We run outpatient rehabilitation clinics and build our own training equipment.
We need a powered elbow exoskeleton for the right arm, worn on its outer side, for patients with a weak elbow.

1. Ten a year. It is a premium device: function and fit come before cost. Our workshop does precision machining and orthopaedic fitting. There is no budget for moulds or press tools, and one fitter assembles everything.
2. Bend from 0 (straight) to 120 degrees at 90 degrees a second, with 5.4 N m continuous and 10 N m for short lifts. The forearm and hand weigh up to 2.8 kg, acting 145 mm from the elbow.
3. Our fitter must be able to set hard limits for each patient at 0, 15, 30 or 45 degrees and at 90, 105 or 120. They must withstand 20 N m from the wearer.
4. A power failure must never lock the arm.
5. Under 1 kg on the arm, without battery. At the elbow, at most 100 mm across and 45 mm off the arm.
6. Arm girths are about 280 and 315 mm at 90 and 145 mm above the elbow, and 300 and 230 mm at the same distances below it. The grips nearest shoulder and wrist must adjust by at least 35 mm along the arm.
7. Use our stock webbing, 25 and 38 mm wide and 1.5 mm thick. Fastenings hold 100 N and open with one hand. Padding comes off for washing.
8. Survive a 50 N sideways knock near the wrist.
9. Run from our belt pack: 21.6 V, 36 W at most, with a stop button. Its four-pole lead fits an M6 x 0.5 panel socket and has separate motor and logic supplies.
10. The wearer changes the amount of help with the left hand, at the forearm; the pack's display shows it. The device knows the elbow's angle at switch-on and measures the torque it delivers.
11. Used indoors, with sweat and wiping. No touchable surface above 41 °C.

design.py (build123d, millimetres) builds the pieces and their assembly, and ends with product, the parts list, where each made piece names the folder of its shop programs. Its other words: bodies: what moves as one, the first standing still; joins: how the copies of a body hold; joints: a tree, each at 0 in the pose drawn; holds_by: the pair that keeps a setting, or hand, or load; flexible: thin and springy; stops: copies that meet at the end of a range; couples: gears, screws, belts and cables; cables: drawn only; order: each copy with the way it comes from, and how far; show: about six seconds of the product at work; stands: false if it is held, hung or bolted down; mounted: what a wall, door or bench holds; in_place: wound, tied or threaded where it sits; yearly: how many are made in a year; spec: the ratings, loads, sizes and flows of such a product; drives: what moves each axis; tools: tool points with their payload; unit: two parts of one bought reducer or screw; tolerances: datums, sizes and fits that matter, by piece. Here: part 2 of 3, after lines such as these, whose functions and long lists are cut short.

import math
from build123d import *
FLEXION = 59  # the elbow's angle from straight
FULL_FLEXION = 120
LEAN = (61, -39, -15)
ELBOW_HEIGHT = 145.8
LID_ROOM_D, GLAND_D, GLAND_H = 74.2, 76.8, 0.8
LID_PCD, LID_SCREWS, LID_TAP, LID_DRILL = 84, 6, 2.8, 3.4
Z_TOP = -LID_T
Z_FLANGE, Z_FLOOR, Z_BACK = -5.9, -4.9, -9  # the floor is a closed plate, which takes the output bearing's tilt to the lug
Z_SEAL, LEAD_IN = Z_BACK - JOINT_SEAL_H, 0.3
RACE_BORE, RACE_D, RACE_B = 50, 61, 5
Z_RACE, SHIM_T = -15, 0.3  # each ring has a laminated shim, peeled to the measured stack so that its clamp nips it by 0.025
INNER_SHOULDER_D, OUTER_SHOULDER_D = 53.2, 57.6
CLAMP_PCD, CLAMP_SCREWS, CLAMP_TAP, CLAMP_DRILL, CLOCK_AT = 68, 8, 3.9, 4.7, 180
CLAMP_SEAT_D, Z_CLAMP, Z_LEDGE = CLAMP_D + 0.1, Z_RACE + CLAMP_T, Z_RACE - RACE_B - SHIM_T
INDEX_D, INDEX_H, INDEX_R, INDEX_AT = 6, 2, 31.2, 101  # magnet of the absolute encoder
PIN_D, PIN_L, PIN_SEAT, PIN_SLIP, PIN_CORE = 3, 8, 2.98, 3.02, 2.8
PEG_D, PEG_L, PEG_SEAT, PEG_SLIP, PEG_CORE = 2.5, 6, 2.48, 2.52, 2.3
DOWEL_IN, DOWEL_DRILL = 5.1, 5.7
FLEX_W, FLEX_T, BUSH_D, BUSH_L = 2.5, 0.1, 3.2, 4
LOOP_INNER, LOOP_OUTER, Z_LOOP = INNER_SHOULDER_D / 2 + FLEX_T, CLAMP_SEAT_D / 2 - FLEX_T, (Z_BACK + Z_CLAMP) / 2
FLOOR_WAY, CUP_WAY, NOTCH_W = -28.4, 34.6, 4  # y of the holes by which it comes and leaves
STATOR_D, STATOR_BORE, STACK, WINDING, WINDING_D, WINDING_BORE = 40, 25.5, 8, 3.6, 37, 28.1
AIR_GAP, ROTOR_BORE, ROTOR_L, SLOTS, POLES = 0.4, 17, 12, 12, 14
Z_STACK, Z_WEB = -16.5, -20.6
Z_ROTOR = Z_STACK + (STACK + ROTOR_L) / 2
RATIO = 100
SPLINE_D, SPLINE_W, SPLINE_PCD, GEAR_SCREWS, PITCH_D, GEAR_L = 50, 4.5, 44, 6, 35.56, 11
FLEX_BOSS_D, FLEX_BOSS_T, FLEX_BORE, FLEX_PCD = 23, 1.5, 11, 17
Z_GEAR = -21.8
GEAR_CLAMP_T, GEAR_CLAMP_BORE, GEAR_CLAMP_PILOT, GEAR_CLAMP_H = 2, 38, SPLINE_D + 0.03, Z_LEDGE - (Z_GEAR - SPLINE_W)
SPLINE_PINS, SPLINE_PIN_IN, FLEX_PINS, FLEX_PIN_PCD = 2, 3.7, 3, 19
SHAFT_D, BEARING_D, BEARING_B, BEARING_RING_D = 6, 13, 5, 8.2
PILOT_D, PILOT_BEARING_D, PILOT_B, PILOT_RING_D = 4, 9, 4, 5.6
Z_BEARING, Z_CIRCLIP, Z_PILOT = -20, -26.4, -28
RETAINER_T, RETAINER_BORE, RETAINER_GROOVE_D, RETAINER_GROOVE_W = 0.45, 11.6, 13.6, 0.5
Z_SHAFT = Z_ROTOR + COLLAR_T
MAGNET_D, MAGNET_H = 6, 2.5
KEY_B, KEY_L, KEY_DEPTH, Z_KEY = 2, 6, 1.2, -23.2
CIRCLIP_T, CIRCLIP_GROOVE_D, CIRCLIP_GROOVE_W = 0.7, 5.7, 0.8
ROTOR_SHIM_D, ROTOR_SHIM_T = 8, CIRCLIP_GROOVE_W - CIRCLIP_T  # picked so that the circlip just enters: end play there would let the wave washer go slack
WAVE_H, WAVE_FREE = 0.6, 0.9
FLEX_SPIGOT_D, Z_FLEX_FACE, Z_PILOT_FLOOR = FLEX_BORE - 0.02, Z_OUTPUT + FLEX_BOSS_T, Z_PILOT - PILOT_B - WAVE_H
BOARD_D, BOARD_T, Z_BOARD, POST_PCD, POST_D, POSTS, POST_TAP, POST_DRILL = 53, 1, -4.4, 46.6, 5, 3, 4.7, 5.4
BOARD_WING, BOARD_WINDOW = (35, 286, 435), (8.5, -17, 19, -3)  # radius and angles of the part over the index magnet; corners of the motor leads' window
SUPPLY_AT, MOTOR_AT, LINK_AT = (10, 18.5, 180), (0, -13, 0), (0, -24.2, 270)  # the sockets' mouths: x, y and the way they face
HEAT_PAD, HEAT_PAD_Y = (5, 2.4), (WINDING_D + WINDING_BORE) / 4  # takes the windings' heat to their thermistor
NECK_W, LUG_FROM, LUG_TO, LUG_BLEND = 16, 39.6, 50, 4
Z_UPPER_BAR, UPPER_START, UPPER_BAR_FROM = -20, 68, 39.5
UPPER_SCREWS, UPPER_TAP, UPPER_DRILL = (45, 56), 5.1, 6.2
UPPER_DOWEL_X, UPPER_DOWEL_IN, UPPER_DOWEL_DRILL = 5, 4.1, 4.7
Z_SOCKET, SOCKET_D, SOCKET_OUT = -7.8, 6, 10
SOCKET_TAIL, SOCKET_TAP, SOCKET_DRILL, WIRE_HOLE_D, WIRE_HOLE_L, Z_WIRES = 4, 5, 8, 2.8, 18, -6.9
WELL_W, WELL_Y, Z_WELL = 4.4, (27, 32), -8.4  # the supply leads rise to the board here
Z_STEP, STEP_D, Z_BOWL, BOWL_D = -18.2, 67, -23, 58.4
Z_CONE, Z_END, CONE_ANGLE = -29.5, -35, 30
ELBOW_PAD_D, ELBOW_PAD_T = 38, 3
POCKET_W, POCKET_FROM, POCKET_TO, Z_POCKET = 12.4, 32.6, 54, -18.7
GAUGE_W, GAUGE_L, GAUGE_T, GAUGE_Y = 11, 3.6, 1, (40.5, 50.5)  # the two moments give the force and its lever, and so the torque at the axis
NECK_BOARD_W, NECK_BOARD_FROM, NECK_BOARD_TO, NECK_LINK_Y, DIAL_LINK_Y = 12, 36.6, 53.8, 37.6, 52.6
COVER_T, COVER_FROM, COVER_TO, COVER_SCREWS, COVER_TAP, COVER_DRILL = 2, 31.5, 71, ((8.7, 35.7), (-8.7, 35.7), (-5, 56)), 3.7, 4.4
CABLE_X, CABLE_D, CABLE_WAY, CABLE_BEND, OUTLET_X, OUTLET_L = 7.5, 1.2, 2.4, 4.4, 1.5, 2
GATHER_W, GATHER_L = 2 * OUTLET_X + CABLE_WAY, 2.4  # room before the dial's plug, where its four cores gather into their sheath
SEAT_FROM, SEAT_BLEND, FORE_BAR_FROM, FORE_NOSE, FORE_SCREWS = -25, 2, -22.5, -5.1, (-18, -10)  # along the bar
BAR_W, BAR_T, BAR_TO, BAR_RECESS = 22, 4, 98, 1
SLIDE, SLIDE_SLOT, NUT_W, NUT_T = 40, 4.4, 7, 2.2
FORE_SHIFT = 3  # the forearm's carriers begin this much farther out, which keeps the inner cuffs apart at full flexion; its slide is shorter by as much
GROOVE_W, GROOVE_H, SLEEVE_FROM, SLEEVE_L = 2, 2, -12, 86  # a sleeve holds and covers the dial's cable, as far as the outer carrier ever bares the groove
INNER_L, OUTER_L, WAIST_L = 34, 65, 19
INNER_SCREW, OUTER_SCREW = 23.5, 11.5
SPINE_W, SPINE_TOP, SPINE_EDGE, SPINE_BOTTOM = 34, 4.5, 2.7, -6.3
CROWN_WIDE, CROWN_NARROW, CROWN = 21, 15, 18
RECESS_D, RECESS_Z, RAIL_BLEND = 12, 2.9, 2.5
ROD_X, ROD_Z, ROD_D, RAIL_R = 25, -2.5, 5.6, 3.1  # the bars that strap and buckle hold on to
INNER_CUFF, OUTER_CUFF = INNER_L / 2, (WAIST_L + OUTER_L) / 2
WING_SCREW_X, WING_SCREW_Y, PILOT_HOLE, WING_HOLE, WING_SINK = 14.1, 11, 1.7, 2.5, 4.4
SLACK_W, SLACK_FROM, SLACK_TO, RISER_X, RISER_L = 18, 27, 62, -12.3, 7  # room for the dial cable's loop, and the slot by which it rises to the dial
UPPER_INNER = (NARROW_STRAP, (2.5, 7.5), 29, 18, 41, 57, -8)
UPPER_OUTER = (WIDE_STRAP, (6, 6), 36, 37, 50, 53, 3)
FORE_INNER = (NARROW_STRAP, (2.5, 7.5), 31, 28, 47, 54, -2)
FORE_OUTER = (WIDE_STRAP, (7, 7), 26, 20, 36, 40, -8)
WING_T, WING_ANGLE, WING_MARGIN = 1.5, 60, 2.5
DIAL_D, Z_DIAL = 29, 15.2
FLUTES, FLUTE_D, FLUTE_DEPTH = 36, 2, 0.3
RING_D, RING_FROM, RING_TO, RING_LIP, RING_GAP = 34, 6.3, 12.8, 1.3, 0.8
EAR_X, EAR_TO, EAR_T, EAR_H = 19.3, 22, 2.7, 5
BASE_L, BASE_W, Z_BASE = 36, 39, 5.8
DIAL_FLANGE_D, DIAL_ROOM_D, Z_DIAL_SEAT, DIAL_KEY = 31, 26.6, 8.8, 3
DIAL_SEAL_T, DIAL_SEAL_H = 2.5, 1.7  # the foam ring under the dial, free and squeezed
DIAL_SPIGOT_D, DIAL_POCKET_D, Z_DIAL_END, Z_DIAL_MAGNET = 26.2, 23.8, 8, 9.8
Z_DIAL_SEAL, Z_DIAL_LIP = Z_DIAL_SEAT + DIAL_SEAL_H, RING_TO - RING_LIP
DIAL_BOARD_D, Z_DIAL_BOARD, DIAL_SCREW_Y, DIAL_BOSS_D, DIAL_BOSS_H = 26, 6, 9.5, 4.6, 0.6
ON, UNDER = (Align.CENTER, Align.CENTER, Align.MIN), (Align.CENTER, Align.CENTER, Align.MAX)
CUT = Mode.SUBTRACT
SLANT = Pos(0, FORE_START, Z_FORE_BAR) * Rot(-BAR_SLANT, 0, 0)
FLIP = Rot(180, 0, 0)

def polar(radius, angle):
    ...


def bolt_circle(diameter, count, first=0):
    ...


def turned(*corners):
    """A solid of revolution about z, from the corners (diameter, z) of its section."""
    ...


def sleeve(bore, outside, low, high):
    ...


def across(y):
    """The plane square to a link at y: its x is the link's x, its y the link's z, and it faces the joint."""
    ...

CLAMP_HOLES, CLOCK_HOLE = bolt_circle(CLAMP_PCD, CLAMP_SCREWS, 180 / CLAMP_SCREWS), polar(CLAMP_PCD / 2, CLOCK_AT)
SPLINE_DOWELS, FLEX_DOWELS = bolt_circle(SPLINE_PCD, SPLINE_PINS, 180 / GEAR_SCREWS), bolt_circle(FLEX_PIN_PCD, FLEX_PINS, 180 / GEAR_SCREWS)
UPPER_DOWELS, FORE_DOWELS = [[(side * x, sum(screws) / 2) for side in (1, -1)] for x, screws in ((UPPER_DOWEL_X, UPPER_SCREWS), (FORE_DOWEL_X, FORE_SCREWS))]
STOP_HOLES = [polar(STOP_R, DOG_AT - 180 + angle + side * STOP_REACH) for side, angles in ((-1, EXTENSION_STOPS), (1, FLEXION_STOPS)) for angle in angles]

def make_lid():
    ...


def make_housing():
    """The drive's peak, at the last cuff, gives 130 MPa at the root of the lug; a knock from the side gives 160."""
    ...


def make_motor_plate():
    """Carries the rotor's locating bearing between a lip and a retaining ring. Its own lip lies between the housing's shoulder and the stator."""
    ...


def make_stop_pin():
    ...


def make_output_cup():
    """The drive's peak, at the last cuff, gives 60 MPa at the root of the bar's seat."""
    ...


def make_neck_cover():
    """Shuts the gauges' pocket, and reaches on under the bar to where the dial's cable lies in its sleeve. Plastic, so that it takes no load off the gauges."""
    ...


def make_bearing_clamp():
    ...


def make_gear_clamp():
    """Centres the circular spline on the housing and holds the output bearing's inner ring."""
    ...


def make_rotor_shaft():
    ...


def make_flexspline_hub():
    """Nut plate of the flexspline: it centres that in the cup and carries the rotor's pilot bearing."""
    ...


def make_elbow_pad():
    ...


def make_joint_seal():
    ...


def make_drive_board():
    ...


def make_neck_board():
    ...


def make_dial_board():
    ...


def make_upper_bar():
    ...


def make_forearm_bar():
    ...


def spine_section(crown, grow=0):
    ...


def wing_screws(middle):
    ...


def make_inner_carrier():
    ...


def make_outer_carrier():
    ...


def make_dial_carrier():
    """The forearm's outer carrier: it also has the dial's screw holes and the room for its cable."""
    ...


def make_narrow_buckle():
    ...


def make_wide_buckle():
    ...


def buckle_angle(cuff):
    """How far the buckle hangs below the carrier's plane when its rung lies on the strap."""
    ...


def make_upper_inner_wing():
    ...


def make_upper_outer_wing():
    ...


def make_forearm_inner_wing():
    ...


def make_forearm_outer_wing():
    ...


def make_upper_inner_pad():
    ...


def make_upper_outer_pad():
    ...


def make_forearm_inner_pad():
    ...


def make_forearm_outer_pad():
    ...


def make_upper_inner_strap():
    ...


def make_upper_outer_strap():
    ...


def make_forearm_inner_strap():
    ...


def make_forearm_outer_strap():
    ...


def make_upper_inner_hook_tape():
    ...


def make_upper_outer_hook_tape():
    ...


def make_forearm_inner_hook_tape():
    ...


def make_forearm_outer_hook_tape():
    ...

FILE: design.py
# The dial on the last carrier

def make_dial_base():
    z_lip = RING_FROM + RING_LIP
    with BuildPart() as base:
        with BuildSketch(Plane.XZ) as saddle:
            Polygon((-BASE_W / 2, 0), (BASE_W / 2, 0), (BASE_W / 2, Z_BASE - 1.6), (CROWN / 2, Z_BASE), (-CROWN / 2, Z_BASE), (-BASE_W / 2, Z_BASE - 1.6), align=None)
            fillet(saddle.vertices().group_by(Axis.Y)[1], 2.5)
        extrude(amount=BASE_L / 2, both=True)
        add(turned((0, SPINE_EDGE), (DIAL_D, SPINE_EDGE), (DIAL_D, z_lip), (DIAL_FLANGE_D, z_lip), (DIAL_FLANGE_D, Z_DIAL_SEAT), (0, Z_DIAL_SEAT)))
        with Locations((0, 0, Z_BASE)):  # keys that keep the clamp from turning with the dial
            Box(DIAL_KEY, DIAL_FLANGE_D - 0.4, z_lip - Z_BASE, align=ON)
        add(sleeve(0, DIAL_ROOM_D, Z_DIAL_BOARD, Z_DIAL_SEAT), mode=CUT)
        extrude(spine_section(CROWN, 0.2).rotate(Axis.X, 90), amount=BASE_L, both=True, mode=CUT)
        with Locations(*bolt_circle(2 * DIAL_SCREW_Y, 2, 90)):
            Cylinder((DIAL_BOSS_D + 0.4) / 2, SPINE_TOP + DIAL_BOSS_H + 0.1, align=ON, mode=CUT)
            Cylinder(2.5 / 2, Z_DIAL_BOARD, align=ON, mode=CUT)
        with BuildSketch():  # the cable's wires spread to their holes in the board
            with Locations((RISER_X + 1.2, 0)):
                RectangleRounded(4.4, 8.4, 1.2)
            Circle(DIAL_ROOM_D / 2, mode=Mode.INTERSECT)
        extrude(amount=Z_DIAL_BOARD, mode=CUT)
    return base.part


def make_dial_clamp():
    """Half of the split ring that draws the dial down on its seal."""
    z_ear = RING_TO - EAR_H / 2
    with BuildPart() as half:
        add(turned((DIAL_D, RING_FROM), (RING_D, RING_FROM), (RING_D, RING_TO - 0.8), (RING_D - 1.6, RING_TO), (DIAL_D, RING_TO)))
        with BuildSketch(across(RING_GAP / 2 + EAR_T)):
            with Locations((0, z_ear)):
                RectangleRounded(2 * EAR_TO, EAR_H, 2)
        extrude(amount=EAR_T)
        Cylinder(DIAL_D / 2, Z_DIAL, align=ON, mode=CUT)
        add(sleeve(0, DIAL_D + 0.4, Z_DIAL_SEAT, Z_DIAL), mode=CUT)
        add(sleeve(0, DIAL_FLANGE_D + 0.5, RING_FROM + RING_LIP, Z_DIAL_LIP), mode=CUT)
        Box(DIAL_KEY + 0.4, DIAL_FLANGE_D, Z_DIAL_SEAT, align=ON, mode=CUT)
        split(bisect_by=across(RING_GAP / 2), keep=Keep.BOTTOM)
        with Locations(*[Pos(x, 0, z_ear) * Rot(-90, 0, 0) for x in (EAR_X, -EAR_X)]):
            Cylinder(4.2 / 2, RING_GAP / 2, align=ON)  # the halves meet on these bosses
            Cylinder(2.3 / 2, RING_D, mode=CUT)
    return half.part


FLUTE_CENTRES = bolt_circle(DIAL_D + FLUTE_D - 2 * FLUTE_DEPTH, FLUTES)


def make_dial():
    """A jog wheel: a turn to the right gives more assistance, a turn to the left less, and the pack's display shows how much. The count stays at its ends if the wheel is turned on."""
    with BuildPart() as dial:
        add(turned((0, Z_DIAL), (DIAL_D - 2 * LEAD_IN, Z_DIAL), (DIAL_D, Z_DIAL - LEAD_IN), (DIAL_D, Z_DIAL_LIP), (DIAL_FLANGE_D, Z_DIAL_LIP), (DIAL_FLANGE_D, Z_DIAL_SEAL), (DIAL_SPIGOT_D, Z_DIAL_SEAL),
                   (DIAL_SPIGOT_D, Z_DIAL_END + LEAD_IN), (DIAL_SPIGOT_D - 2 * LEAD_IN, Z_DIAL_END), (DIAL_POCKET_D, Z_DIAL_END), (DIAL_POCKET_D, Z_DIAL_MAGNET), (MAGNET_D + 0.05, Z_DIAL_MAGNET),
                   (MAGNET_D + 0.05, Z_DIAL_MAGNET + MAGNET_H), (0, Z_DIAL_MAGNET + MAGNET_H)))
        with Locations(*[(x, y, RING_TO) for x, y in FLUTE_CENTRES]):
            Cylinder(FLUTE_D / 2, Z_DIAL - RING_TO, align=ON, mode=CUT)
    return dial.part


def make_dial_seal():
    return sleeve(DIAL_ROOM_D, DIAL_FLANGE_D, 0, DIAL_SEAL_T)


# Bought units

def make_stator():
    with BuildPart() as stack:
        add(sleeve(STATOR_BORE, STATOR_D, 0, STACK))
        with PolarLocations(STATOR_BORE / 2, SLOTS):
            Box(2.4, 1.2, STACK, align=ON, mode=CUT)  # slot mouths between the teeth
    return stack.part


def make_windings():
    with BuildPart() as windings:
        for face, end, edge in ((0, -WINDING, 1), (STACK, STACK + WINDING, -1)):
            add(turned((WINDING_BORE, face), (WINDING_D, face), (WINDING_D, end + edge), (WINDING_D - 2, end), (WINDING_BORE + 2, end), (WINDING_BORE, end + edge)))
            with Locations((0, 0, end)):
                with PolarLocations((WINDING_D + WINDING_BORE) / 4, SLOTS, start_angle=15):
                    Box(7, 0.8, 1.5 * WINDING, mode=CUT)  # between the coils
    return windings.part


def make_rotor():
    outside = STATOR_BORE - 2 * AIR_GAP
    with BuildPart() as rotor:
        add(sleeve(ROTOR_BORE, outside, -ROTOR_L, 0))
        with PolarLocations(outside / 2, POLES):
            Box(4, 0.5, ROTOR_L, align=UNDER, mode=CUT)  # between the magnets
    return rotor.part


def make_circular_spline():
    with BuildPart() as ring:
        add(sleeve(PITCH_D + 0.07, SPLINE_D, -SPLINE_W, 0))
        chamfer(ring.edges().filter_by(GeomType.CIRCLE).group_by(SortBy.RADIUS)[-1], 0.5)
        with Locations(*bolt_circle(SPLINE_PCD, GEAR_SCREWS)):
            Hole(3.4 / 2)
        with Locations(*SPLINE_DOWELS):
            Hole(PIN_SLIP / 2)
    return ring.part


def make_flexspline():
    outside, wall, low = PITCH_D - 0.25, 0.5, -GEAR_L
    with BuildPart() as cup:
        add(turned((FLEX_BORE, low), (FLEX_BOSS_D, low), (FLEX_BOSS_D, low + 0.3), (outside - 2, low + 0.3), (outside, low + 1.3), (outside, 0), (outside - 2 * wall, 0), (outside - 2 * wall, low + 1.5),
                   (outside - 2.4, low + 0.8), (FLEX_BOSS_D, low + 0.8), (FLEX_BOSS_D, low + FLEX_BOSS_T), (FLEX_BORE, low + FLEX_BOSS_T)))
        with Locations(*bolt_circle(FLEX_PCD, GEAR_SCREWS)):
            Hole(3.4 / 2)
        with Locations(*FLEX_DOWELS):
            Hole(PEG_SLIP / 2)
    return cup.part


def make_wave_generator():
    outside, balls, high, low = PITCH_D - 1.4, 29, Z_BEARING - Z_GEAR, Z_CIRCLIP - Z_GEAR
    with BuildPart() as cam:
        add(turned((SHAFT_D, high), (BEARING_RING_D, high), (BEARING_RING_D + 2, high - 1), (BEARING_RING_D + 2, -0.4), (outside, -0.4), (outside, 0.2 - SPLINE_W), (BEARING_RING_D + 3, 0.2 - SPLINE_W),
                   (BEARING_RING_D + 3, low), (SHAFT_D, low)))
        add(sleeve(balls - 2, balls + 2, -SPLINE_W / 2, 0), mode=CUT)  # the gap of its thin bearing
        with Locations((0, 0, -SPLINE_W / 2)):
            with PolarLocations(balls / 2, 23):
                Sphere(1.25)
        Box(SHAFT_D / 2 + 1, KEY_B, GEAR_L, align=(Align.MIN, Align.CENTER, Align.CENTER), mode=CUT)
    return cam.part


def make_output_outer_ring():
    pitch = (RACE_BORE + RACE_D) / 2 + 0.5
    return turned((pitch, 0), (RACE_D - 0.4, 0), (RACE_D, 0.2), (RACE_D, RACE_B - 0.2), (RACE_D - 0.4, RACE_B), (pitch, RACE_B), (pitch, RACE_B / 2 + 1.4), (pitch + 2.8, RACE_B / 2), (pitch, RACE_B / 2 - 1.4))


def make_output_inner_ring():
    pitch = (RACE_BORE + RACE_D) / 2
    return turned((RACE_BORE, 0.2), (RACE_BORE + 0.4, 0), (pitch - 0.5, 0), (pitch - 0.5, RACE_B / 2 - 1.4), (pitch + 0.4, RACE_B / 2 - 1.4), (pitch + 3.2, RACE_B / 2), (pitch + 0.4, RACE_B / 2 + 1.4),
                  (pitch - 0.5, RACE_B / 2 + 1.4), (pitch - 0.5, RACE_B), (RACE_BORE + 0.4, RACE_B), (RACE_BORE, RACE_B - 0.2))


def make_inner_ring(bore, outside, width):
    return turned((bore, 0.2), (bore + 0.4, 0), (outside, 0), (outside, width), (bore + 0.4, width), (bore, width - 0.2))


def make_outer_ring(bore, outside, width):
    """With its balls and shields."""
    land = (bore + outside) / 2
    return turned((bore + 0.1, 0.3), (land, 0.3), (land, 0), (outside - 0.4, 0), (outside, 0.2), (outside, width - 0.2), (outside - 0.4, width), (land, width), (land, width - 0.3), (bore + 0.1, width - 0.3))


def make_wave_washer():
    """At its free height; the pilot bearing presses it down."""
    thick, wave = 0.15, (WAVE_FREE - 0.15) / 2
    rims = [Edge.make_spline([(*polar(d / 2, angle), wave + wave * math.cos(math.radians(3 * angle))) for angle in range(0, 360, 10)], periodic=True) for d in (7.2, PILOT_BEARING_D - 0.3)]
    with BuildPart() as washer:
        extrude(Face.make_surface_from_curves(*rims), amount=thick, dir=(0, 0, 1))
    return washer.part


def make_key():
    with BuildPart() as key:
        with BuildSketch():
            SlotOverall(KEY_L, KEY_B)
        extrude(amount=KEY_B)
    return key.part


def make_circlip():
    with BuildPart() as ring:
        with BuildSketch():
            with Locations((0, 0.25)):
                Circle(3.9)
            with Locations((0, -1.7)):
                RectangleRounded(6.3, 3.5, 1, align=(Align.CENTER, Align.MAX))
            Circle(CIRCLIP_GROOVE_D / 2, mode=CUT)
            Rectangle(1.5, 6, align=(Align.CENTER, Align.MAX), mode=CUT)
            with Locations((-1.95, -3.9), (1.95, -3.9)):
                Circle(0.6, mode=CUT)
        extrude(amount=CIRCLIP_T)
    return ring.part


def make_round(diameter, length):
    """A dowel pin or a disc magnet."""
    with BuildPart() as pin:
        Cylinder(diameter / 2, length, align=ON)
        chamfer(pin.edges().filter_by(GeomType.CIRCLE), 0.2)
    return pin.part


def make_o_ring(bore, cord):
    with BuildPart() as ring:
        Torus((bore + cord) / 2, cord / 2)
    return ring.part


def make_bush(bore, outside, length):
    return sleeve(bore, outside, 0, length)


def make_cable_bush():
    """A soft plug, slit for the flex."""
    with BuildPart() as bush:
        Cylinder(BUSH_D / 2, BUSH_L, align=ON)
        Box(FLEX_W, 2 * FLEX_T, BUSH_L, align=ON, mode=CUT)
    return bush.part


def make_retainer():
    with BuildPart() as ring:
        add(sleeve(RETAINER_BORE, RETAINER_GROOVE_D, 0, RETAINER_T))
        Box(RETAINER_GROOVE_D, 2.5, RETAINER_T, align=(Align.MIN, Align.CENTER, Align.MIN), mode=CUT)
    return ring.part


def make_heat_pad():
    with BuildPart() as pad:
        Box(*HEAT_PAD, Z_BOARD - Z_STACK - STACK - WINDING, align=UNDER)
    return pad.part


def make_supply_socket():
    with BuildPart() as socket:
        add(turned((0, -SOCKET_TAIL), (SOCKET_D, -SOCKET_TAIL), (SOCKET_D, 0), (7.4, 0), (7.4, 1.5), (SOCKET_D, 1.5), (SOCKET_D, SOCKET_OUT - 0.4), (SOCKET_D - 0.8, SOCKET_OUT), (4.6, SOCKET_OUT), (4.6, 4), (0, 4)))
        with Locations((3.3, 0), (-3.3, 0)):  # spanner flats
            Box(0.2, 7.4, 1.5, align=ON, mode=CUT)
        with Locations((3.9, 0), (-3.9, 0)):
            Box(1, 7.4, 1.5, align=ON, mode=CUT)
        with Locations((0, 0, -SOCKET_TAIL - 1)):
            with GridLocations(1.5, 1.5, 2, 2):
                Cylinder(0.4, SOCKET_TAIL + SOCKET_OUT, align=ON)
        with Locations((0, 2.2, 4)):  # key
            Box(0.8, 0.8, 5, align=ON)
    return socket.part


POWER_PLUG, SIGNAL_PLUG, DIAL_PLUG = (12, 7.6, 2), (FLEX_W + 1.6, 3.2, 1.1), (6.6, 4.5, 1.6)  # width, depth and height of the board's sockets
PLUG_GRIP = 1.2


def make_board_socket(width, depth, height):
    """Its mouth is at the origin and faces +x; it stands on z = 0."""
    with BuildPart() as socket:
        Box(depth, width, height, align=(Align.MAX, Align.CENTER, Align.MIN))
        with Locations((0, 0, 0.4)):
            Box(depth - 1.2, width - 1.6, height - 0.8, align=(Align.MAX, Align.CENTER, Align.MIN), mode=CUT)
    return socket.part


def make_board_plug(width, depth, height):
    with BuildPart() as plug:
        with Locations((0, 0, 0.4)):
            Box(depth - 1.2, width - 1.6, height - 0.8, align=(Align.MAX, Align.CENTER, Align.MIN))
        with Locations((0, 0, 0.2)):
            Box(PLUG_GRIP, width - 1, height - 0.2, align=(Align.MIN, Align.CENTER, Align.MIN))
    return plug.part


def make_dial_socket():
    """Open above: its plug is pressed down into it."""
    width, depth, height = DIAL_PLUG
    with BuildPart() as socket:
        add(make_board_socket(*DIAL_PLUG))
        with Locations((0, 0, 0.4)):
            Box(depth - 1.2, width - 1.6, height, align=(Align.MAX, Align.CENTER, Align.MIN), mode=CUT)
    return socket.part


def make_gauge():
    with BuildPart() as gauge:
        Box(GAUGE_W, GAUGE_L, GAUGE_T, align=UNDER)
    return gauge.part


def with_socket(body, top, key, depth):
    with BuildPart() as screw:
        add(body)
        with BuildSketch(Plane.XY.offset(top)):
            RegularPolygon(key / 2, 6, major_radius=False)
        extrude(amount=-depth, mode=CUT)
    return screw.part


def shank(d, length):
    return (0, -length), (0.8 * d, -length), (d, 0.1 * d - length)


def make_cap_screw(d, length):
    head, key = {2: (3.8, 1.5), 2.5: (4.5, 2)}[d]
    return with_socket(turned(*shank(d, length), (d, 0), (head, 0), (head, 0.9 * d), (head - 0.2 * d, d), (0, d)), d, key, 0.55 * d)


def make_flat_screw(d, length):
    head, key = {2: (4.48, 1.3), 3: (6.7, 2), 4: (8.96, 2.5)}[d]
    return with_socket(turned(*shank(d, length), (d, (d - head) / 2), (head, 0), (0, 0)), 0, key, 0.44 * d)


def make_button_screw(length):
    return with_socket(turned(*shank(4, length), (4, 0), (7.6, 0), (7.6, 0.35), (6.8, 1.1), (5.4, 1.8), (3.6, 2.2), (0, 2.2)), 2.2, 2.5, 1.4)


def make_pan_screw(d, length, head, high, point):
    with BuildPart() as screw:
        add(turned((0, -length), (d - point, -length), (d, point - length), (d, 0), (head, 0), (head, 0.45 * high), (0.6 * head, high), (0, high)))
        with Locations((0, 0, high)):
            for turn in (0, 90):
                Box(0.5 * head, 0.5, 0.55 * high, rotation=(0, 0, turn), align=UNDER, mode=CUT)
    return screw.part


def make_wing_screw(d, length):
    with BuildPart() as screw:
        add(turned(*shank(d, length), (d, (d - WING_SINK) / 2), (WING_SINK, 0), (0, 0)))
        for turn in (0, 90):
            Box(d, 0.5, 0.9, rotation=(0, 0, turn), align=UNDER, mode=CUT)
    return screw.part


def make_washer():
    return sleeve(4.3, 9, 0, 0.8)


def make_nut(d, width, height, corners):
    with BuildPart() as nut:
        with BuildSketch():
            RegularPolygon(width / 2, corners, major_radius=False, rotation=45 * (corners == 4))
            Circle(d / 2, mode=CUT)
        extrude(amount=height)
    return nut.part


# Where things lie
ARM = Pos(0, 0, ELBOW_HEIGHT) * Rot(*LEAN)
CUP = ARM * Rot(0, 0, 180 + FLEXION)
UPPER = ARM * Pos(0, UPPER_START, Z_UPPER_BAR)
FORE = CUP * SLANT
FORE_CUFFS = FORE * Pos(0, FORE_SHIFT, 0)
SEAM = Pos(0, INNER_L, 0)
DIAL = FORE_CUFFS * SEAM * Pos(0, OUTER_CUFF, 0)
CUFFS = [UPPER * Pos(0, INNER_CUFF, 0), UPPER * SEAM * Pos(0, OUTER_CUFF, 0), FORE_CUFFS * Pos(0, INNER_CUFF, 0) * Rot(0, 0, 180), DIAL * Rot(0, 0, 180)]  # +x is the buckle's side
CUFF_SIZES = (UPPER_INNER, UPPER_OUTER, FORE_INNER, FORE_OUTER)
PADS = [place * Pos(0, away * (cuff[1][1] - cuff[1][0]) / 2, 0) for place, cuff, away in zip(CUFFS, CUFF_SIZES, (1, 1, -1, -1))]
HOOKS = [place * Pos(ROD_X, 0, ROD_Z) * Rot(0, buckle_angle(cuff), 0) for place, cuff in zip(CUFFS, CUFF_SIZES)]
CARRIER_SCREWS = [link * Pos(0, y, 0) for link in (UPPER, FORE_CUFFS) for y in (INNER_SCREW, INNER_L + OUTER_SCREW)]
SUPPLY_MOUTH, MOTOR_MOUTH, LINK_MOUTH = [ARM * Pos(x, y, Z_BOARD + BOARD_T) * Rot(0, 0, turn) for x, y, turn in (SUPPLY_AT, MOTOR_AT, LINK_AT)]
NECK_BOARD = CUP * Pos(0, 0, Z_POCKET - GAUGE_T) * Rot(0, 180, 0)
NECK_MOUTH, DIAL_MOUTH = [NECK_BOARD * Pos(0, y, BOARD_T) * Rot(0, 0, turn) for y, turn in ((NECK_LINK_Y, 270), (DIAL_LINK_Y, 90))]
EARS = [DIAL * Pos(x, 0, RING_TO - EAR_H / 2) * Rot(-90, 0, 0) for x in (EAR_X, -EAR_X)]


def up(z):
    return Pos(0, 0, z)


if __name__ == "__main__":
    flat_m2, flat_m3, long_m3, flat_m4 = make_flat_screw(2, 4), make_flat_screw(3, 8), make_flat_screw(3, 12), make_flat_screw(4, 8)
    cap_m2, cap_m25, button, long_button, washer = make_cap_screw(2, 8), make_cap_screw(2.5, 6), make_button_screw(8), make_button_screw(10), make_washer()
    pan_m2, tapping, wing_screw, pin = make_pan_screw(2, 5, 4, 1.6, 0.3), make_pan_screw(2.2, 6.5, 4.2, 1.8, 1.6), make_wing_screw(2.2, 6.5), make_round(PIN_D, PIN_L)
    hex_nut, square_nut, magnet = make_nut(2, 4, 1.6, 6), make_nut(4, NUT_W, NUT_T, 4), make_round(MAGNET_D, MAGNET_H)
    inner_carrier, narrow_buckle, wide_buckle, dial_clamp = make_inner_carrier(), make_narrow_buckle(), make_wide_buckle(), make_dial_clamp()
    power_socket, power_plug, signal_socket, signal_plug = [make(*sizes) for sizes in (POWER_PLUG, SIGNAL_PLUG) for make in (make_board_socket, make_board_plug)]
    peg, stop_pin, cable_bush, gauge, cover_screw = make_round(PEG_D, PEG_L), make_stop_pin(), make_cable_bush(), make_gauge(), make_flat_screw(2, 5)
    assembly = Compound(children=[
        ARM * make_housing(),  # Housing-1
        ARM * make_lid(),  # Lid-1
        ARM * up(Z_TOP + GLAND_H / 2) * make_o_ring(74, 1),  # Lid seal-1
        *[ARM * Pos(x, y, Z_FLANGE) * FLIP * flat_m2 for x, y in bolt_circle(LID_PCD, LID_SCREWS)],  # Lid screw
        ARM * up(Z_BOARD) * make_drive_board(),  # Drive board-1
        ARM * Pos(0, HEAT_PAD_Y, Z_BOARD) * make_heat_pad(),  # Heat pad-1
        *[ARM * Pos(x, y, Z_BOARD + BOARD_T) * pan_m2 for x, y in bolt_circle(POST_PCD, POSTS)],  # Board screw
        *[place * power_socket for place in (SUPPLY_MOUTH, MOTOR_MOUTH)],  # Power socket
        *[place * power_plug for place in (SUPPLY_MOUTH, MOTOR_MOUTH)],  # Power plug
        *[place * signal_socket for place in (LINK_MOUTH, NECK_MOUTH)],  # Signal socket
        *[place * signal_plug for place in (LINK_MOUTH, NECK_MOUTH)],  # Signal plug
        ARM * Pos(0, LUG_TO, Z_SOCKET) * Rot(-90, 0, 0) * make_supply_socket(),  # Supply socket-1
        ARM * Pos(0, LUG_TO - SOCKET_DRILL, Z_WIRES) * Rot(90, 0, 0) * make_bush(WIRE_HOLE_D - 0.4, WIRE_HOLE_D, 5),  # Wire bush-1
        ARM * Pos(0, LUG_TO - SOCKET_TAP, Z_SOCKET) * Rot(90, 0, 0) * make_bush(4.5, SOCKET_D - 0.5, SOCKET_DRILL - SOCKET_TAP),  # Socket bush-1
        ARM * up(Z_STACK) * make_stator(),  # Stator-1
        ARM * up(Z_STACK) * make_windings(),  # Windings-1
        ARM * up(Z_ROTOR) * make_rotor(),  # Rotor-1
        ARM * make_rotor_shaft(),  # Rotor shaft-1
        ARM * up(Z_SHAFT - MAGNET_H) * magnet,  # Encoder magnet-1
        ARM * make_motor_plate(),  # Motor plate-1
        ARM * up(Z_BEARING - RETAINER_T) * make_retainer(),  # Retaining ring-1
        ARM * up(Z_BEARING) * make_outer_ring(BEARING_RING_D, BEARING_D, BEARING_B),  # Rotor bearing outer ring-1
        ARM * up(Z_BEARING) * make_inner_ring(SHAFT_D, BEARING_RING_D, BEARING_B),  # Rotor bearing inner ring-1
        ARM * Pos(SHAFT_D / 2 - KEY_DEPTH, 0, Z_KEY) * Rot(0, 90, 0) * make_key(),  # Key-1
        ARM * up(Z_BEARING - ROTOR_SHIM_T) * make_bush(SHAFT_D, ROTOR_SHIM_D, ROTOR_SHIM_T),  # Rotor shim-1
        ARM * up(Z_CIRCLIP - CIRCLIP_GROOVE_W) * make_circlip(),  # Circlip-1
        ARM * up(Z_GEAR - ROTOR_SHIM_T) * make_wave_generator(),  # Wave generator-1
        ARM * up(Z_GEAR) * make_circular_spline(),  # Circular spline-1
        *[ARM * Pos(x, y, Z_GEAR + SPLINE_PIN_IN - PIN_L) * pin for x, y in SPLINE_DOWELS],  # Spline dowel
        CUP * up(Z_GEAR) * make_flexspline(),  # Flexspline-1
        ARM * up(Z_GEAR - SPLINE_W) * make_gear_clamp(),  # Gear clamp-1
        *[ARM * Pos(x, y, Z_GEAR - SPLINE_W - GEAR_CLAMP_T) * FLIP * long_m3 for x, y in bolt_circle(SPLINE_PCD, GEAR_SCREWS)],  # Gear screw
        ARM * up(Z_RACE - RACE_B) * make_output_inner_ring(),  # Output bearing inner ring-1
        CUP * up(Z_RACE - RACE_B) * make_output_outer_ring(),  # Output bearing outer ring-1
        ARM * up(Z_LEDGE) * make_bush(GEAR_CLAMP_PILOT, INNER_SHOULDER_D, SHIM_T),  # Inner shim-1
        CUP * up(Z_LEDGE) * make_bush(OUTER_SHOULDER_D, RACE_D - 0.1, SHIM_T),  # Outer shim-1
        CUP * up(Z_RACE) * make_bearing_clamp(),  # Bearing clamp-1
        CUP * Pos(*polar(INDEX_R, INDEX_AT), Z_CLAMP - INDEX_H) * make_round(INDEX_D, INDEX_H),  # Index magnet-1
        CUP * make_output_cup(),  # Output cup-1
        *[CUP * Pos(x, y, Z_STEP) * FLIP * cap_m25 for x, y in CLAMP_HOLES],  # Clamp screw
        CUP * Pos(*CLOCK_HOLE, Z_STEP) * peg,  # Clamp dowel-1
        *[ARM * Pos(x, y, Z_FLOOR) * stop_pin for x, y in (STOP_HOLES[0], STOP_HOLES[-1])],  # Stop pin
        CUP * up(Z_SEAL) * make_joint_seal(),  # Joint seal-1
        *[place * cable_bush for place in (CUP * Pos(0, CUP_WAY, Z_RACE - BUSH_L), ARM * Pos(0, FLOOR_WAY, Z_FLOOR - BUSH_L))],  # Cable bush
        *[CUP * Pos(x, y, Z_END + 0.1) * peg for x, y in FLEX_DOWELS],  # Flexspline dowel
        CUP * make_flexspline_hub(),  # Flexspline hub-1
        *[CUP * Pos(x, y, Z_END) * FLIP * flat_m3 for x, y in bolt_circle(FLEX_PCD, GEAR_SCREWS)],  # Flexspline screw
        CUP * up(Z_PILOT_FLOOR) * make_wave_washer(),  # Wave washer-1
        CUP * up(Z_PILOT - PILOT_B) * make_outer_ring(PILOT_RING_D, PILOT_BEARING_D, PILOT_B),  # Pilot bearing outer ring-1
        ARM * up(Z_PILOT - PILOT_B) * make_inner_ring(PILOT_D, PILOT_RING_D, PILOT_B),  # Pilot bearing inner ring-1
        CUP * up(Z_END - ELBOW_PAD_T) * make_elbow_pad(),  # Elbow pad-1
        *[CUP * Pos(0, y, Z_POCKET) * gauge for y in GAUGE_Y],  # Gauge bridge
        NECK_BOARD * make_neck_board(),  # Neck board-1
        DIAL_MOUTH * make_dial_socket(),  # Dial socket-1
        DIAL_MOUTH * make_board_plug(*DIAL_PLUG),  # Dial plug-1
        CUP * Pos(OUTLET_X, POCKET_TO + GATHER_L, Z_BOWL + CABLE_WAY / 2) * Rot(-90, 0, 0) * make_bush(CABLE_D, CABLE_WAY, OUTLET_L),  # Neck bush-1
        CUP * up(Z_BOWL) * make_neck_cover(),  # Neck cover-1
        *[CUP * Pos(x, y, Z_BOWL - COVER_T) * FLIP * cover_screw for x, y in COVER_SCREWS],  # Cover screw
        *[FORE * Pos(x, y, DOWEL_IN - BAR_RECESS - PIN_L) * pin for x, y in FORE_DOWELS],  # Neck dowel
        FORE * make_forearm_bar(),  # Forearm bar-1
        FORE * Pos(CABLE_X, SLEEVE_FROM, GROOVE_H / 2 - BAR_T) * Rot(-90, 0, 0) * make_bush(CABLE_D, GROOVE_W, SLEEVE_L),  # Bar sleeve-1
        *[FORE * Pos(0, y, -BAR_T) * FLIP * flat_m3 for y in FORE_SCREWS],  # Forearm bar screw
        *[ARM * Pos(x, y, Z_UPPER_BAR + UPPER_DOWEL_IN - PIN_L) * pin for x, y in UPPER_DOWELS],  # Lug dowel
        UPPER * make_upper_bar(),  # Upper bar-1
        *[ARM * Pos(0, y, Z_UPPER_BAR - BAR_T) * FLIP * flat_m4 for y in UPPER_SCREWS],  # Upper bar screw
        *[link * inner_carrier for link in (UPPER, FORE_CUFFS)],  # Inner carrier
        UPPER * SEAM * make_outer_carrier(),  # Outer carrier-1
        FORE_CUFFS * SEAM * make_dial_carrier(),  # Dial carrier-1
        *[place * up(RECESS_Z) * washer for place in CARRIER_SCREWS],  # Carrier washer
        *[place * up(RECESS_Z + 0.8) * button for place in CARRIER_SCREWS[::2]],  # Carrier screw
        *[place * up(RECESS_Z + 0.8) * long_button for place in CARRIER_SCREWS[1::2]],  # Slide screw
        *[place * up(-BAR_T - NUT_T) * square_nut for place in CARRIER_SCREWS[1::2]],  # Slide nut
        CUFFS[0] * make_upper_inner_wing(),  # Upper inner wing-1
        CUFFS[1] * make_upper_outer_wing(),  # Upper outer wing-1
        CUFFS[2] * make_forearm_inner_wing(),  # Forearm inner wing-1
        CUFFS[3] * make_forearm_outer_wing(),  # Forearm outer wing-1
        *[place * Pos(x, y, SPINE_BOTTOM - WING_T) * FLIP * wing_screw for place in CUFFS for x, y in wing_screws(0)],  # Wing screw
        PADS[0] * make_upper_inner_pad(),  # Upper inner pad-1
        PADS[1] * make_upper_outer_pad(),  # Upper outer pad-1
        PADS[2] * make_forearm_inner_pad(),  # Forearm inner pad-1
        PADS[3] * make_forearm_outer_pad(),  # Forearm outer pad-1
        CUFFS[0] * make_upper_inner_strap(),  # Upper inner strap-1
        CUFFS[1] * make_upper_outer_strap(),  # Upper outer strap-1
        CUFFS[2] * make_forearm_inner_strap(),  # Forearm inner strap-1
        CUFFS[3] * make_forearm_outer_strap(),  # Forearm outer strap-1
        CUFFS[0] * make_upper_inner_hook_tape(),  # Upper inner hook tape-1
        CUFFS[1] * make_upper_outer_hook_tape(),  # Upper outer hook tape-1
        CUFFS[2] * make_forearm_inner_hook_tape(),  # Forearm inner hook tape-1
        CUFFS[3] * make_forearm_outer_hook_tape(),  # Forearm outer hook tape-1
        *[place * narrow_buckle for place in HOOKS[::2]],  # Narrow buckle
        *[place * wide_buckle for place in HOOKS[1::2]],  # Wide buckle
        DIAL * make_dial_base(),  # Dial base-1
        DIAL * up(Z_DIAL_BOARD) * make_dial_board(),  # Dial board-1
        *[DIAL * Pos(x, y, Z_DIAL_BOARD + BOARD_T) * tapping for x, y in bolt_circle(2 * DIAL_SCREW_Y, 2, 90)],  # Dial screw
        DIAL * up(Z_DIAL_SEAT) * make_dial_seal(),  # Dial seal-1
        DIAL * make_dial(),  # Dial-1
        DIAL * up(Z_DIAL_MAGNET) * magnet,  # Encoder magnet-2
        *[DIAL * Rot(0, 0, turn) * dial_clamp for turn in (0, 180)],  # Dial clamp
        *[place * up(RING_GAP / 2 + EAR_T) * cap_m2 for place in EARS],  # Ear screw
        *[place * up(-RING_GAP / 2 - EAR_T - 1.6) * Rot(0, 0, 30) * hex_nut for place in EARS],  # Ear nut
    ])


def point(frame, x=0, y=0, z=0):
    return list((frame * Pos(x, y, z)).position)


def way(frame, x=0, y=0, z=0):
    return list((frame * Pos(x, y, z)).position - frame.position)


def copies(name, *numbers):
    return [f"{name}-{k}" for k in numbers]


def every(name, count):
    return copies(name, *range(1, count + 1))


def made(name, material, finish, **more):
    return {name: {"folder": name.lower().replace(" ", "_"), "material": material, "finish": finish, **more}}


def put(names, frame, travel, x=0, y=0, z=0):
    return {"put": [names] if isinstance(names, str) else names, "from": way(frame, x, y, z), "travel": travel}


def wing_steps(k, link):
    return [put(f"{CUFF_NAMES[k]} wing-1", link, 10, z=-1), put(copies("Wing screw", 2 * k + 1, 2 * k + 2), link, 10, z=-1)]


def carrier_steps(k, link):
    """A carrier slides onto its bar with its wing; the dial's goes on bare, since its wing shuts the room of the cable's loop."""
    if CARRIERS[k] == "Dial carrier-1":
        return [put(CARRIERS[k], link, 100, y=1)]
    return [{"group": CUFF_NAMES[k], "steps": [{"put": [CARRIERS[k]]}, *wing_steps(k, link)]}, put(f"@{CUFF_NAMES[k]}", link, 100, y=1)]


def cable(d, finish, *stations):
    """Each station: body, frame, point and direction in that frame."""
    return {"d": d, "finish": finish, "through": [[body, point(frame, *at), way(frame, *Vector(along).normalized())] for body, frame, at, along in stations]}


def round_axis(body, radius, angle, sense, z=Z_LOOP):
    return body, ARM, (*polar(radius, angle), z), (*polar(sense, angle + 90), 0)

def supply_lead(finish, x, z):
    """From the brass socket through the lug, up the well, and in a quarter circle over the board into the plug."""
    pin, high = x * (2 + z), Z_BOARD + BOARD_T + 1
    stations = [((0.75 * x, LUG_TO - SOCKET_TAIL - 1, Z_SOCKET + 0.75 * z), (0, -1, 0)), *[((0.5 * x, y, Z_WIRES + 0.5 * z), (0, -1, 0)) for y in (LUG_TO - SOCKET_DRILL, WELL_Y[1] + WELL_W / 2)],
                ((pin / 2, BOARD_D / 2 - 0.5, high), (0, -1, 0)), ((SUPPLY_AT[0] - PLUG_GRIP, SUPPLY_AT[1] + pin, high), (1, 0, 0))]
    return cable(0.9, finish, *[("upper arm", ARM, at, along) for at, along in stations])


def motor_lead(finish, k):
    """From the windings up through the board's window, and in a quarter circle into the plug."""
    high, y = Z_BOARD + BOARD_T + 1, MOTOR_AT[1] + 3 - 2 * k
    return cable(1.2, finish, ("upper arm", ARM, (14 + 1.5 * k, BOARD_WINDOW[3] - 1.5, Z_STACK + STACK + WINDING), (0, -1, 0.6)), ("upper arm", ARM, (BOARD_WINDOW[0], y, high), (-1, 0, 0)),
                 ("upper arm", ARM, (MOTOR_AT[0] + PLUG_GRIP, y, high), (-1, 0, 0)))


CUFF_NAMES = ["Upper inner", "Upper outer", "Forearm inner", "Forearm outer"]
CARRIERS = ["Inner carrier-1", "Outer carrier-1", "Inner carrier-2", "Dial carrier-1"]
BUCKLES = ["Narrow buckle-1", "Wide buckle-1", "Narrow buckle-2", "Wide buckle-2"]
SCREWS = ["Carrier screw-1", "Slide screw-1", "Carrier screw-2", "Slide screw-2"]
CUFF_PIECES = [[CARRIERS[k], BUCKLES[k], f"{name} wing-1", f"{name} pad-1", f"{name} strap-1", f"{name} hook tape-1", *copies("Wing screw", 2 * k + 1, 2 * k + 2), f"Carrier washer-{k + 1}", SCREWS[k]]
               for k, name in enumerate(CUFF_NAMES)]
MOTOR = "frameless torque motor 40 x 8, bore 17, 24 V, 0.1 N m, 2.7 A"
GEAR = "strain wave reducer, short cup component set 14, 100 to 1, 5.4 N m, 35 N m momentary, with dowel holes"
OUTPUT_BEARING = "slim crossed roller bearing 50 x 61 x 5, 3.5 kN"
POWER_PAIR, SIGNAL_PAIR = "keyed wire-to-board connector, 4 poles, 2 mm pitch, 6.5 A", "locking connector for flat flex, with the flex's stiffened end, 4 poles, 0.5 mm pitch, 0.5 A"
DIAL_PAIR = "keyed wire-to-board connector, 4 poles, 1.2 mm pitch, 1.5 A"
BRIGHT, GREY, BLACK = "aluminium", "#34343c plastic", "#151517 plastic"

LOOP_END = 270 + FLEXION  # where the flex is folded down into the cup
LOOP_TURN = 326 + FLEXION * LOOP_OUTER / (LOOP_OUTER + LOOP_INNER)  # the loop rolls along at about half the elbow's speed
LOOP_R = (LOOP_OUTER - LOOP_INNER) / 2
Z_GROOVE, Z_SLACK = GROOVE_H / 2 - BAR_T, SPINE_BOTTOM + 1
SLACK_R, SLACK_TURN = 6, SLACK_TO - 7

product = {
    "name": "Powered elbow exoskeleton",
    "yearly": 10,
    "pieces": {
        **made("Housing", "aluminium 7075-T6", BRIGHT), **made("Output cup", "aluminium 7075-T6", BRIGHT), **made("Stop pin", "alloy steel 42CrMo4", "blackened steel"),
        **made("Lid", "aluminium 6061-T6", BRIGHT), **made("Dial", "aluminium 6061-T6", BRIGHT),
        **made("Bearing clamp", "aluminium 7075-T6", BRIGHT), **made("Motor plate", "stainless steel 303", "stainless steel"), **made("Gear clamp", "stainless steel 303", "stainless steel"),
        **made("Upper bar", "aluminium 7075-T6", BRIGHT), **made("Forearm bar", "aluminium 7075-T6", BRIGHT),
        **made("Rotor shaft", "stainless steel 303", "stainless steel"), **made("Flexspline hub", "stainless steel 303", "stainless steel"),
        **made("Drive board", "FR4", "green"), **made("Neck board", "FR4", "green"), **made("Dial board", "FR4", "green"), **made("Neck cover", "PA12", "light grey plastic"),
        **made("Inner carrier", "PA12", GREY), **made("Outer carrier", "PA12", GREY), **made("Dial carrier", "PA12", GREY),
        **made("Narrow buckle", "PA12", BLACK), **made("Wide buckle", "PA12", BLACK), **made("Dial base", "PA12", BLACK), **made("Dial clamp", "PA12", "#8c8c90 plastic"),
        **made("Elbow pad", "foam", "black foam"), **made("Joint seal", "foam", "light grey foam"), **made("Dial seal", "foam", "black foam"),
        **{name: piece for cuff in CUFF_NAMES for kind in (("wing", "aluminium 5052-H32", "black anodised aluminium"), ("pad", "foam", "black foam"), ("strap", "fabric", "black fabric"), ("hook tape", "fabric", "black fabric"))
           for name, piece in made(f"{cuff} {kind[0]}", *kind[1:]).items()},
        "Stator": {"bought": MOTOR, "material": "laminated silicon steel", "finish": "steel", "grams": 29.5},
        "Windings": {"bought": MOTOR, "material": "copper, potted", "finish": "copper", "grams": 30},
        "Rotor": {"bought": MOTOR, "material": "steel ring with neodymium magnets", "finish": "nickel", "grams": 22.4},
        "Circular spline": {"bought": GEAR, "material": "cast iron", "finish": "grey steel", "grams": 29},
        "Flexspline": {"bought": GEAR, "material": "alloy steel", "finish": "bright steel", "grams": 8},
        "Wave generator": {"bought": GEAR, "material": "bearing steel", "finish": "bright steel", "grams": 23},
        "Output bearing outer ring": {"bought": OUTPUT_BEARING, "material": "bearing steel", "finish": "ground steel", "grams": 15},
        "Output bearing inner ring": {"bought": OUTPUT_BEARING, "material": "bearing steel", "finish": "ground steel", "grams": 17},
        "Rotor bearing outer ring": {"bought": "BEARING 686"}, "Rotor bearing inner ring": {"bought": "BEARING 686"},
        "Pilot bearing outer ring": {"bought": "BEARING 684"}, "Pilot bearing inner ring": {"bought": "BEARING 684"},
        "Wave washer": {"bought": "wave spring washer for bearing 684, 8.7 x 7.2 x 0.15, free height 0.9, 10 N at 0.6", "material": "spring steel", "finish": "bright steel", "grams": 0.03, "flexible": True},
        "Key": {"bought": "parallel key DIN6885 A 2 x 2 x 6, steel C45", "material": "steel", "finish": "bright steel", "grams": 0.2},
        "Circlip": {"bought": "shaft circlip DIN 471 6 x 0.7, groove 5.7 x 0.8", "material": "spring steel", "finish": "blackened steel", "grams": 0.1, "flexible": True},
        **{name: {"bought": "hardened dowel pin 3 m6 x 8, steel, ISO 8734", "material": "hardened steel, 60 HRC", "finish": "ground steel", "grams": 0.44} for name in ("Spline dowel", "Lug dowel", "Neck dowel")},
        **{name: {"bought": "hardened dowel pin 2.5 m6 x 6, steel, ISO 8734", "material": "hardened steel, 60 HRC", "finish": "ground steel", "grams": 0.23} for name in ("Flexspline dowel", "Clamp dowel")},
        **{name: {"bought": f"laminated shim ring {sizes} x 0.3, peels in layers of 0.025", "material": "stainless steel", "finish": "stainless steel", "grams": 0.7}
           for name, sizes in (("Inner shim", "50 x 53.2"), ("Outer shim", "57.6 x 60.9"))},
        "Rotor shim": {"bought": "shim ring 6 x 8 x 0.1, steel, from a set in steps of 0.02", "material": "steel", "finish": "bright steel", "grams": 0.02},
        "Retaining ring": {"bought": "flat wire retaining ring for a bore of 13, 0.45 thick, groove 13.6 x 0.5", "material": "spring steel", "finish": "bright steel", "grams": 0.13, "flexible": True},
        "Heat pad": {"bought": "silicone thermal gap pad 5 x 2.4 x 0.5, self-adhesive, 3 W/mK", "material": "silicone", "finish": "grey rubber", "grams": 0.02},
        "Encoder magnet": {"bought": "neodymium disc magnet 6 x 2.5, N35, diametrically magnetised", "material": "neodymium", "finish": "nickel", "grams": 0.53}, "Index magnet": {"bought": "MAGNET 6x2"},
        "Lid seal": {"bought": "ORING 74x1"},
        "Gauge bridge": {"bought": "foil strain gauge full bridge 1 kOhm, 3.3 V, potted, with four leads", "material": "polyimide and silicone", "finish": "black rubber", "grams": 0.1},
        "Supply socket": {"bought": "miniature circular connector, panel socket M6 x 0.5, 4 poles, keyed, 30 V, 3 A", "material": "brass", "finish": "brass", "grams": 2,
                          "threads": [{"male": True, "d": SOCKET_D, "pitch": 0.5, "from": [0, 0, 0], "to": [0, 0, -SOCKET_TAIL]}]},
        "Wire bush": {"bought": "silicone sleeve 2.8 x 2.4, 5 long", "material": "silicone", "finish": "black rubber", "grams": 0.01},
        "Socket bush": {"bought": "silicone sleeve 5.5 x 4.5, 3 long", "material": "silicone", "finish": "black rubber", "grams": 0.03},
        "Cable bush": {"bought": "silicone cord 3.2, 4 long, slit", "material": "silicone", "finish": "black rubber", "grams": 0.03},
        "Neck bush": {"bought": "silicone sleeve 2.4 x 1.2, 2 long", "material": "silicone", "finish": "black rubber", "grams": 0.01},
        "Bar sleeve": {"bought": "silicone sleeve 2 x 1.2, 86 long", "material": "silicone", "finish": "black rubber", "grams": 0.2},
        "Power socket": {"bought": POWER_PAIR, "material": "nylon", "finish": "black plastic", "grams": 0.3}, "Power plug": {"bought": POWER_PAIR, "material": "nylon", "finish": "black plastic", "grams": 0.2},
        "Signal socket": {"bought": SIGNAL_PAIR, "material": "nylon", "finish": "white plastic", "grams": 0.03}, "Signal plug": {"bought": SIGNAL_PAIR, "material": "nylon", "finish": "amber plastic", "grams": 0.01},
        "Dial socket": {"bought": DIAL_PAIR, "material": "nylon", "finish": "black plastic", "grams": 0.05}, "Dial plug": {"bought": DIAL_PAIR, "material": "nylon", "finish": "black plastic", "grams": 0.04},
        "Lid screw": {"bought": "ISO10642 M2x4"}, "Board screw": {"bought": "ISO7045 M2x5"}, "Gear screw": {"bought": "ISO10642 M3x12"}, "Clamp screw": {"bought": "ISO4762 M2.5x6"},
        "Flexspline screw": {"bought": "ISO10642 M3x8"}, "Cover screw": {"bought": "ISO10642 M2x5"}, "Forearm bar screw": {"bought": "ISO10642 M3x8"}, "Upper bar screw": {"bought": "ISO10642 M4x8"},
        "Carrier screw": {"bought": "ISO7380 M4x8", "finish": "stainless steel"}, "Slide screw": {"bought": "ISO7380 M4x10", "finish": "stainless steel"},
        "Carrier washer": {"bought": "ISO7089 M4", "finish": "stainless steel"},
        "Slide nut": {"bought": "square nut DIN 562 M4", "material": "stainless steel", "finish": "stainless steel", "grams": 0.6,
                      "threads": [{"male": False, "d": 4, "pitch": 0.7, "from": [0, 0, 0], "to": [0, 0, NUT_T]}]},
        "Wing screw": {"bought": "countersunk thread-forming screw for plastics 2.2 x 6.5", "material": "stainless steel", "finish": "stainless steel", "grams": 0.17,
                       "threads": [{"male": True, "d": 2.2, "pitch": -0.98, "from": [0, 0, -1.1], "to": [0, 0, -6.5]}]},
        "Dial screw": {"bought": "TAPPING 2.2x6.5"},
        "Ear screw": {"bought": "ISO4762 M2x8", "finish": "stainless steel"}, "Ear nut": {"bought": "ISO4032 M2", "finish": "stainless steel"},
    },
    "bodies": {
        "upper arm": ["Housing-1"],
        "forearm": ["Output cup-1", "Flexspline-1", "Flexspline hub-1", "Output bearing outer ring-1", "Outer shim-1", "Bearing clamp-1", "Clamp dowel-1", "Index magnet-1", "Wave washer-1",
                    "Pilot bearing outer ring-1", "Cable bush-1", "Joint seal-1", "Elbow pad-1", *every("Gauge bridge", 2), "Neck board-1", "Signal socket-2", "Signal plug-2", "Dial socket-1", "Dial plug-1",
                    "Neck bush-1", "Neck cover-1", *every("Cover screw", 3), *every("Neck dowel", 2), "Forearm bar-1", "Bar sleeve-1", *every("Clamp screw", CLAMP_SCREWS), *every("Flexspline screw", GEAR_SCREWS),
                    *every("Flexspline dowel", FLEX_PINS), *every("Forearm bar screw", 2), *CUFF_PIECES[2]],
        "rotor": ["Rotor shaft-1", "Rotor-1", "Encoder magnet-1", "Rotor bearing inner ring-1", "Pilot bearing inner ring-1", "Rotor shim-1", "Key-1", "Circlip-1", "Wave generator-1"],
        "upper cuff": [*CUFF_PIECES[1], "Slide nut-1"],
        "wrist cuff": [*CUFF_PIECES[3], "Slide nut-2", "Dial base-1", "Dial board-1", "Dial seal-1", *every("Dial screw", 2), *every("Dial clamp", 2), *every("Ear screw", 2), *every("Ear nut", 2)],
        "dial": ["Dial-1", "Encoder magnet-2"],
    },
    "joins": [
        ["Stator-1", "Housing-1", "glue"], ["Motor plate-1", "Housing-1", "glue"], ["Heat pad-1", "Windings-1", "glue"],
        ["Rotor-1", "Rotor shaft-1", "glue"], ["Encoder magnet-1", "Rotor shaft-1", "glue"], ["Encoder magnet-2", "Dial-1", "glue"],
        ["Index magnet-1", "Bearing clamp-1", "glue"], ["Joint seal-1", "Output cup-1", "glue"], ["Dial seal-1", "Dial base-1", "glue"],
        ["Elbow pad-1", "Output cup-1", "glue"],  # this pad and those of the cuffs peel off self-adhesive hook tape for washing
        *[[name, other, "glue"] for name in every("Gauge bridge", 2) for other in ("Output cup-1", "Neck board-1")],  # the board floats on their soft potting
        ["Rotor bearing outer ring-1", "Motor plate-1", "press"], ["Retaining ring-1", "Motor plate-1", "snap"], ["Circlip-1", "Rotor shaft-1", "snap"],
        *[[name, seat, "press"] for names, seat in ((every("Neck dowel", 2) + ["Clamp dowel-1"], "Output cup-1"), (every("Lug dowel", 2) + every("Spline dowel", SPLINE_PINS), "Housing-1"),
                                                    (every("Flexspline dowel", FLEX_PINS), "Flexspline hub-1")) for name in names],
        # Bedded in silicone, which seals, grips the wires and can be peeled out
        *[[name, "Housing-1", "glue"] for name in ("Wire bush-1", "Socket bush-1", "Cable bush-2")], *[[name, "Output cup-1", "glue"] for name in ("Cable bush-1", "Neck bush-1")], ["Bar sleeve-1", "Forearm bar-1", "glue"],
        *[[socket, "Drive board-1", "solder"] for socket in ("Power socket-1", "Power socket-2", "Signal socket-1")], *[[socket, "Neck board-1", "solder"] for socket in ("Signal socket-2", "Dial socket-1")],
        *[join for name, carrier_, buckle_ in zip(CUFF_NAMES, CARRIERS, BUCKLES) for join in (
            [f"{name} pad-1", f"{name} wing-1", "glue"], [buckle_, carrier_, "snap"], [f"{name} strap-1", carrier_, "sew"], [f"{name} strap-1", buckle_, "tie"],
            [f"{name} hook tape-1", f"{name} strap-1", "sew"])],
        # A buckle's mouth faces the arm, square to the strap's pull, so the snap only keeps it on while the strap is slack.
        # Each strap is sewn to itself round the rear rod. Its other end folds back round the buckle's rung, and its hook tape holds it on the strap's loop face
    ],
    "joints": [
        {"name": "elbow", "type": "hinge", "on": "upper arm", "moves": "forearm", "at": point(ARM, z=Z_RACE - RACE_B / 2), "axis": way(ARM, z=1), "range": [-FLEXION, FULL_FLEXION - FLEXION]},
        {"name": "motor", "type": "hinge", "on": "upper arm", "moves": "rotor", "at": point(ARM, z=Z_BEARING + BEARING_B / 2), "axis": way(ARM, z=1)},
        {"name": "upper slide", "type": "slide", "on": "upper arm", "moves": "upper cuff", "at": point(CARRIER_SCREWS[1]), "axis": way(UPPER, y=1), "range": [0, SLIDE], "holds_by": ["Outer carrier-1", "Upper bar-1"]},
        {"name": "forearm slide", "type": "slide", "on": "forearm", "moves": "wrist cuff", "at": point(CARRIER_SCREWS[3]), "axis": way(FORE, y=1), "range": [0, SLIDE - FORE_SHIFT], "holds_by": ["Dial carrier-1", "Forearm bar-1"]},
        {"name": "dial", "type": "hinge", "on": "wrist cuff", "moves": "dial", "at": point(DIAL, z=Z_DIAL_SEAT), "axis": way(DIAL, z=1), "holds_by": ["Dial seal-1", "Dial-1"]},
    ],
    "stops": [
        *[{"joint": "elbow", "at": angle - FLEXION, "between": ["Bearing clamp-1", pin_]} for angle, pin_ in zip((0, FULL_FLEXION), every("Stop pin", 2))],
        {"joint": "upper slide", "at": 0, "between": ["Outer carrier-1", "Inner carrier-1"]}, {"joint": "upper slide", "at": SLIDE, "between": ["Slide screw-1", "Upper bar-1"]},
        {"joint": "forearm slide", "at": 0, "between": ["Dial carrier-1", "Inner carrier-2"]}, {"joint": "forearm slide", "at": SLIDE - FORE_SHIFT, "between": ["Slide screw-2", "Forearm bar-1"]},
    ],
    "couples": [{"follows": "motor", "drive": "elbow", "ratio": -RATIO, "between": ["Wave generator-1", "Flexspline-1"], "unit": True}],
    # At 70 % efficiency, the gear's rated 5.4 N m takes 0.08 N m and 2.1 A of the motor, 10 N m takes 0.14 N m and 3.9 A; 90 degrees a second is 1500 rpm.
    # A load in the hand is lifted on the peak rating, at 80 degrees a second at most. Before the stop pins, whose setting the fitter enters, the controller halves the speed.
    # With the power off, the wearer can turn the gear backward, against the drag of the shorted windings.
    # Heat: holding the arm level warms the case by about 11 K, the lid's ribs not counted. The controller reads the windings (thermistor R13) and the case (in U6 to U9 and the neck's converter),
    # eases the assistance off from 39 C at the case or 80 C at the windings, and opens the bridge at 41 or 100 C, after 3 s of stall, or when a sensor stops answering.
    "drives": [{"joint": "elbow", "by": ["Stator-1", "Rotor-1"], "rated": 5.4, "peak": 10, "speed": 90, "brake": False}],
    "tools": [{"on": "Dial carrier-1", "at": point(DIAL, z=SPINE_BOTTOM - FORE_OUTER[5]), "payload_kg": 2.8}],
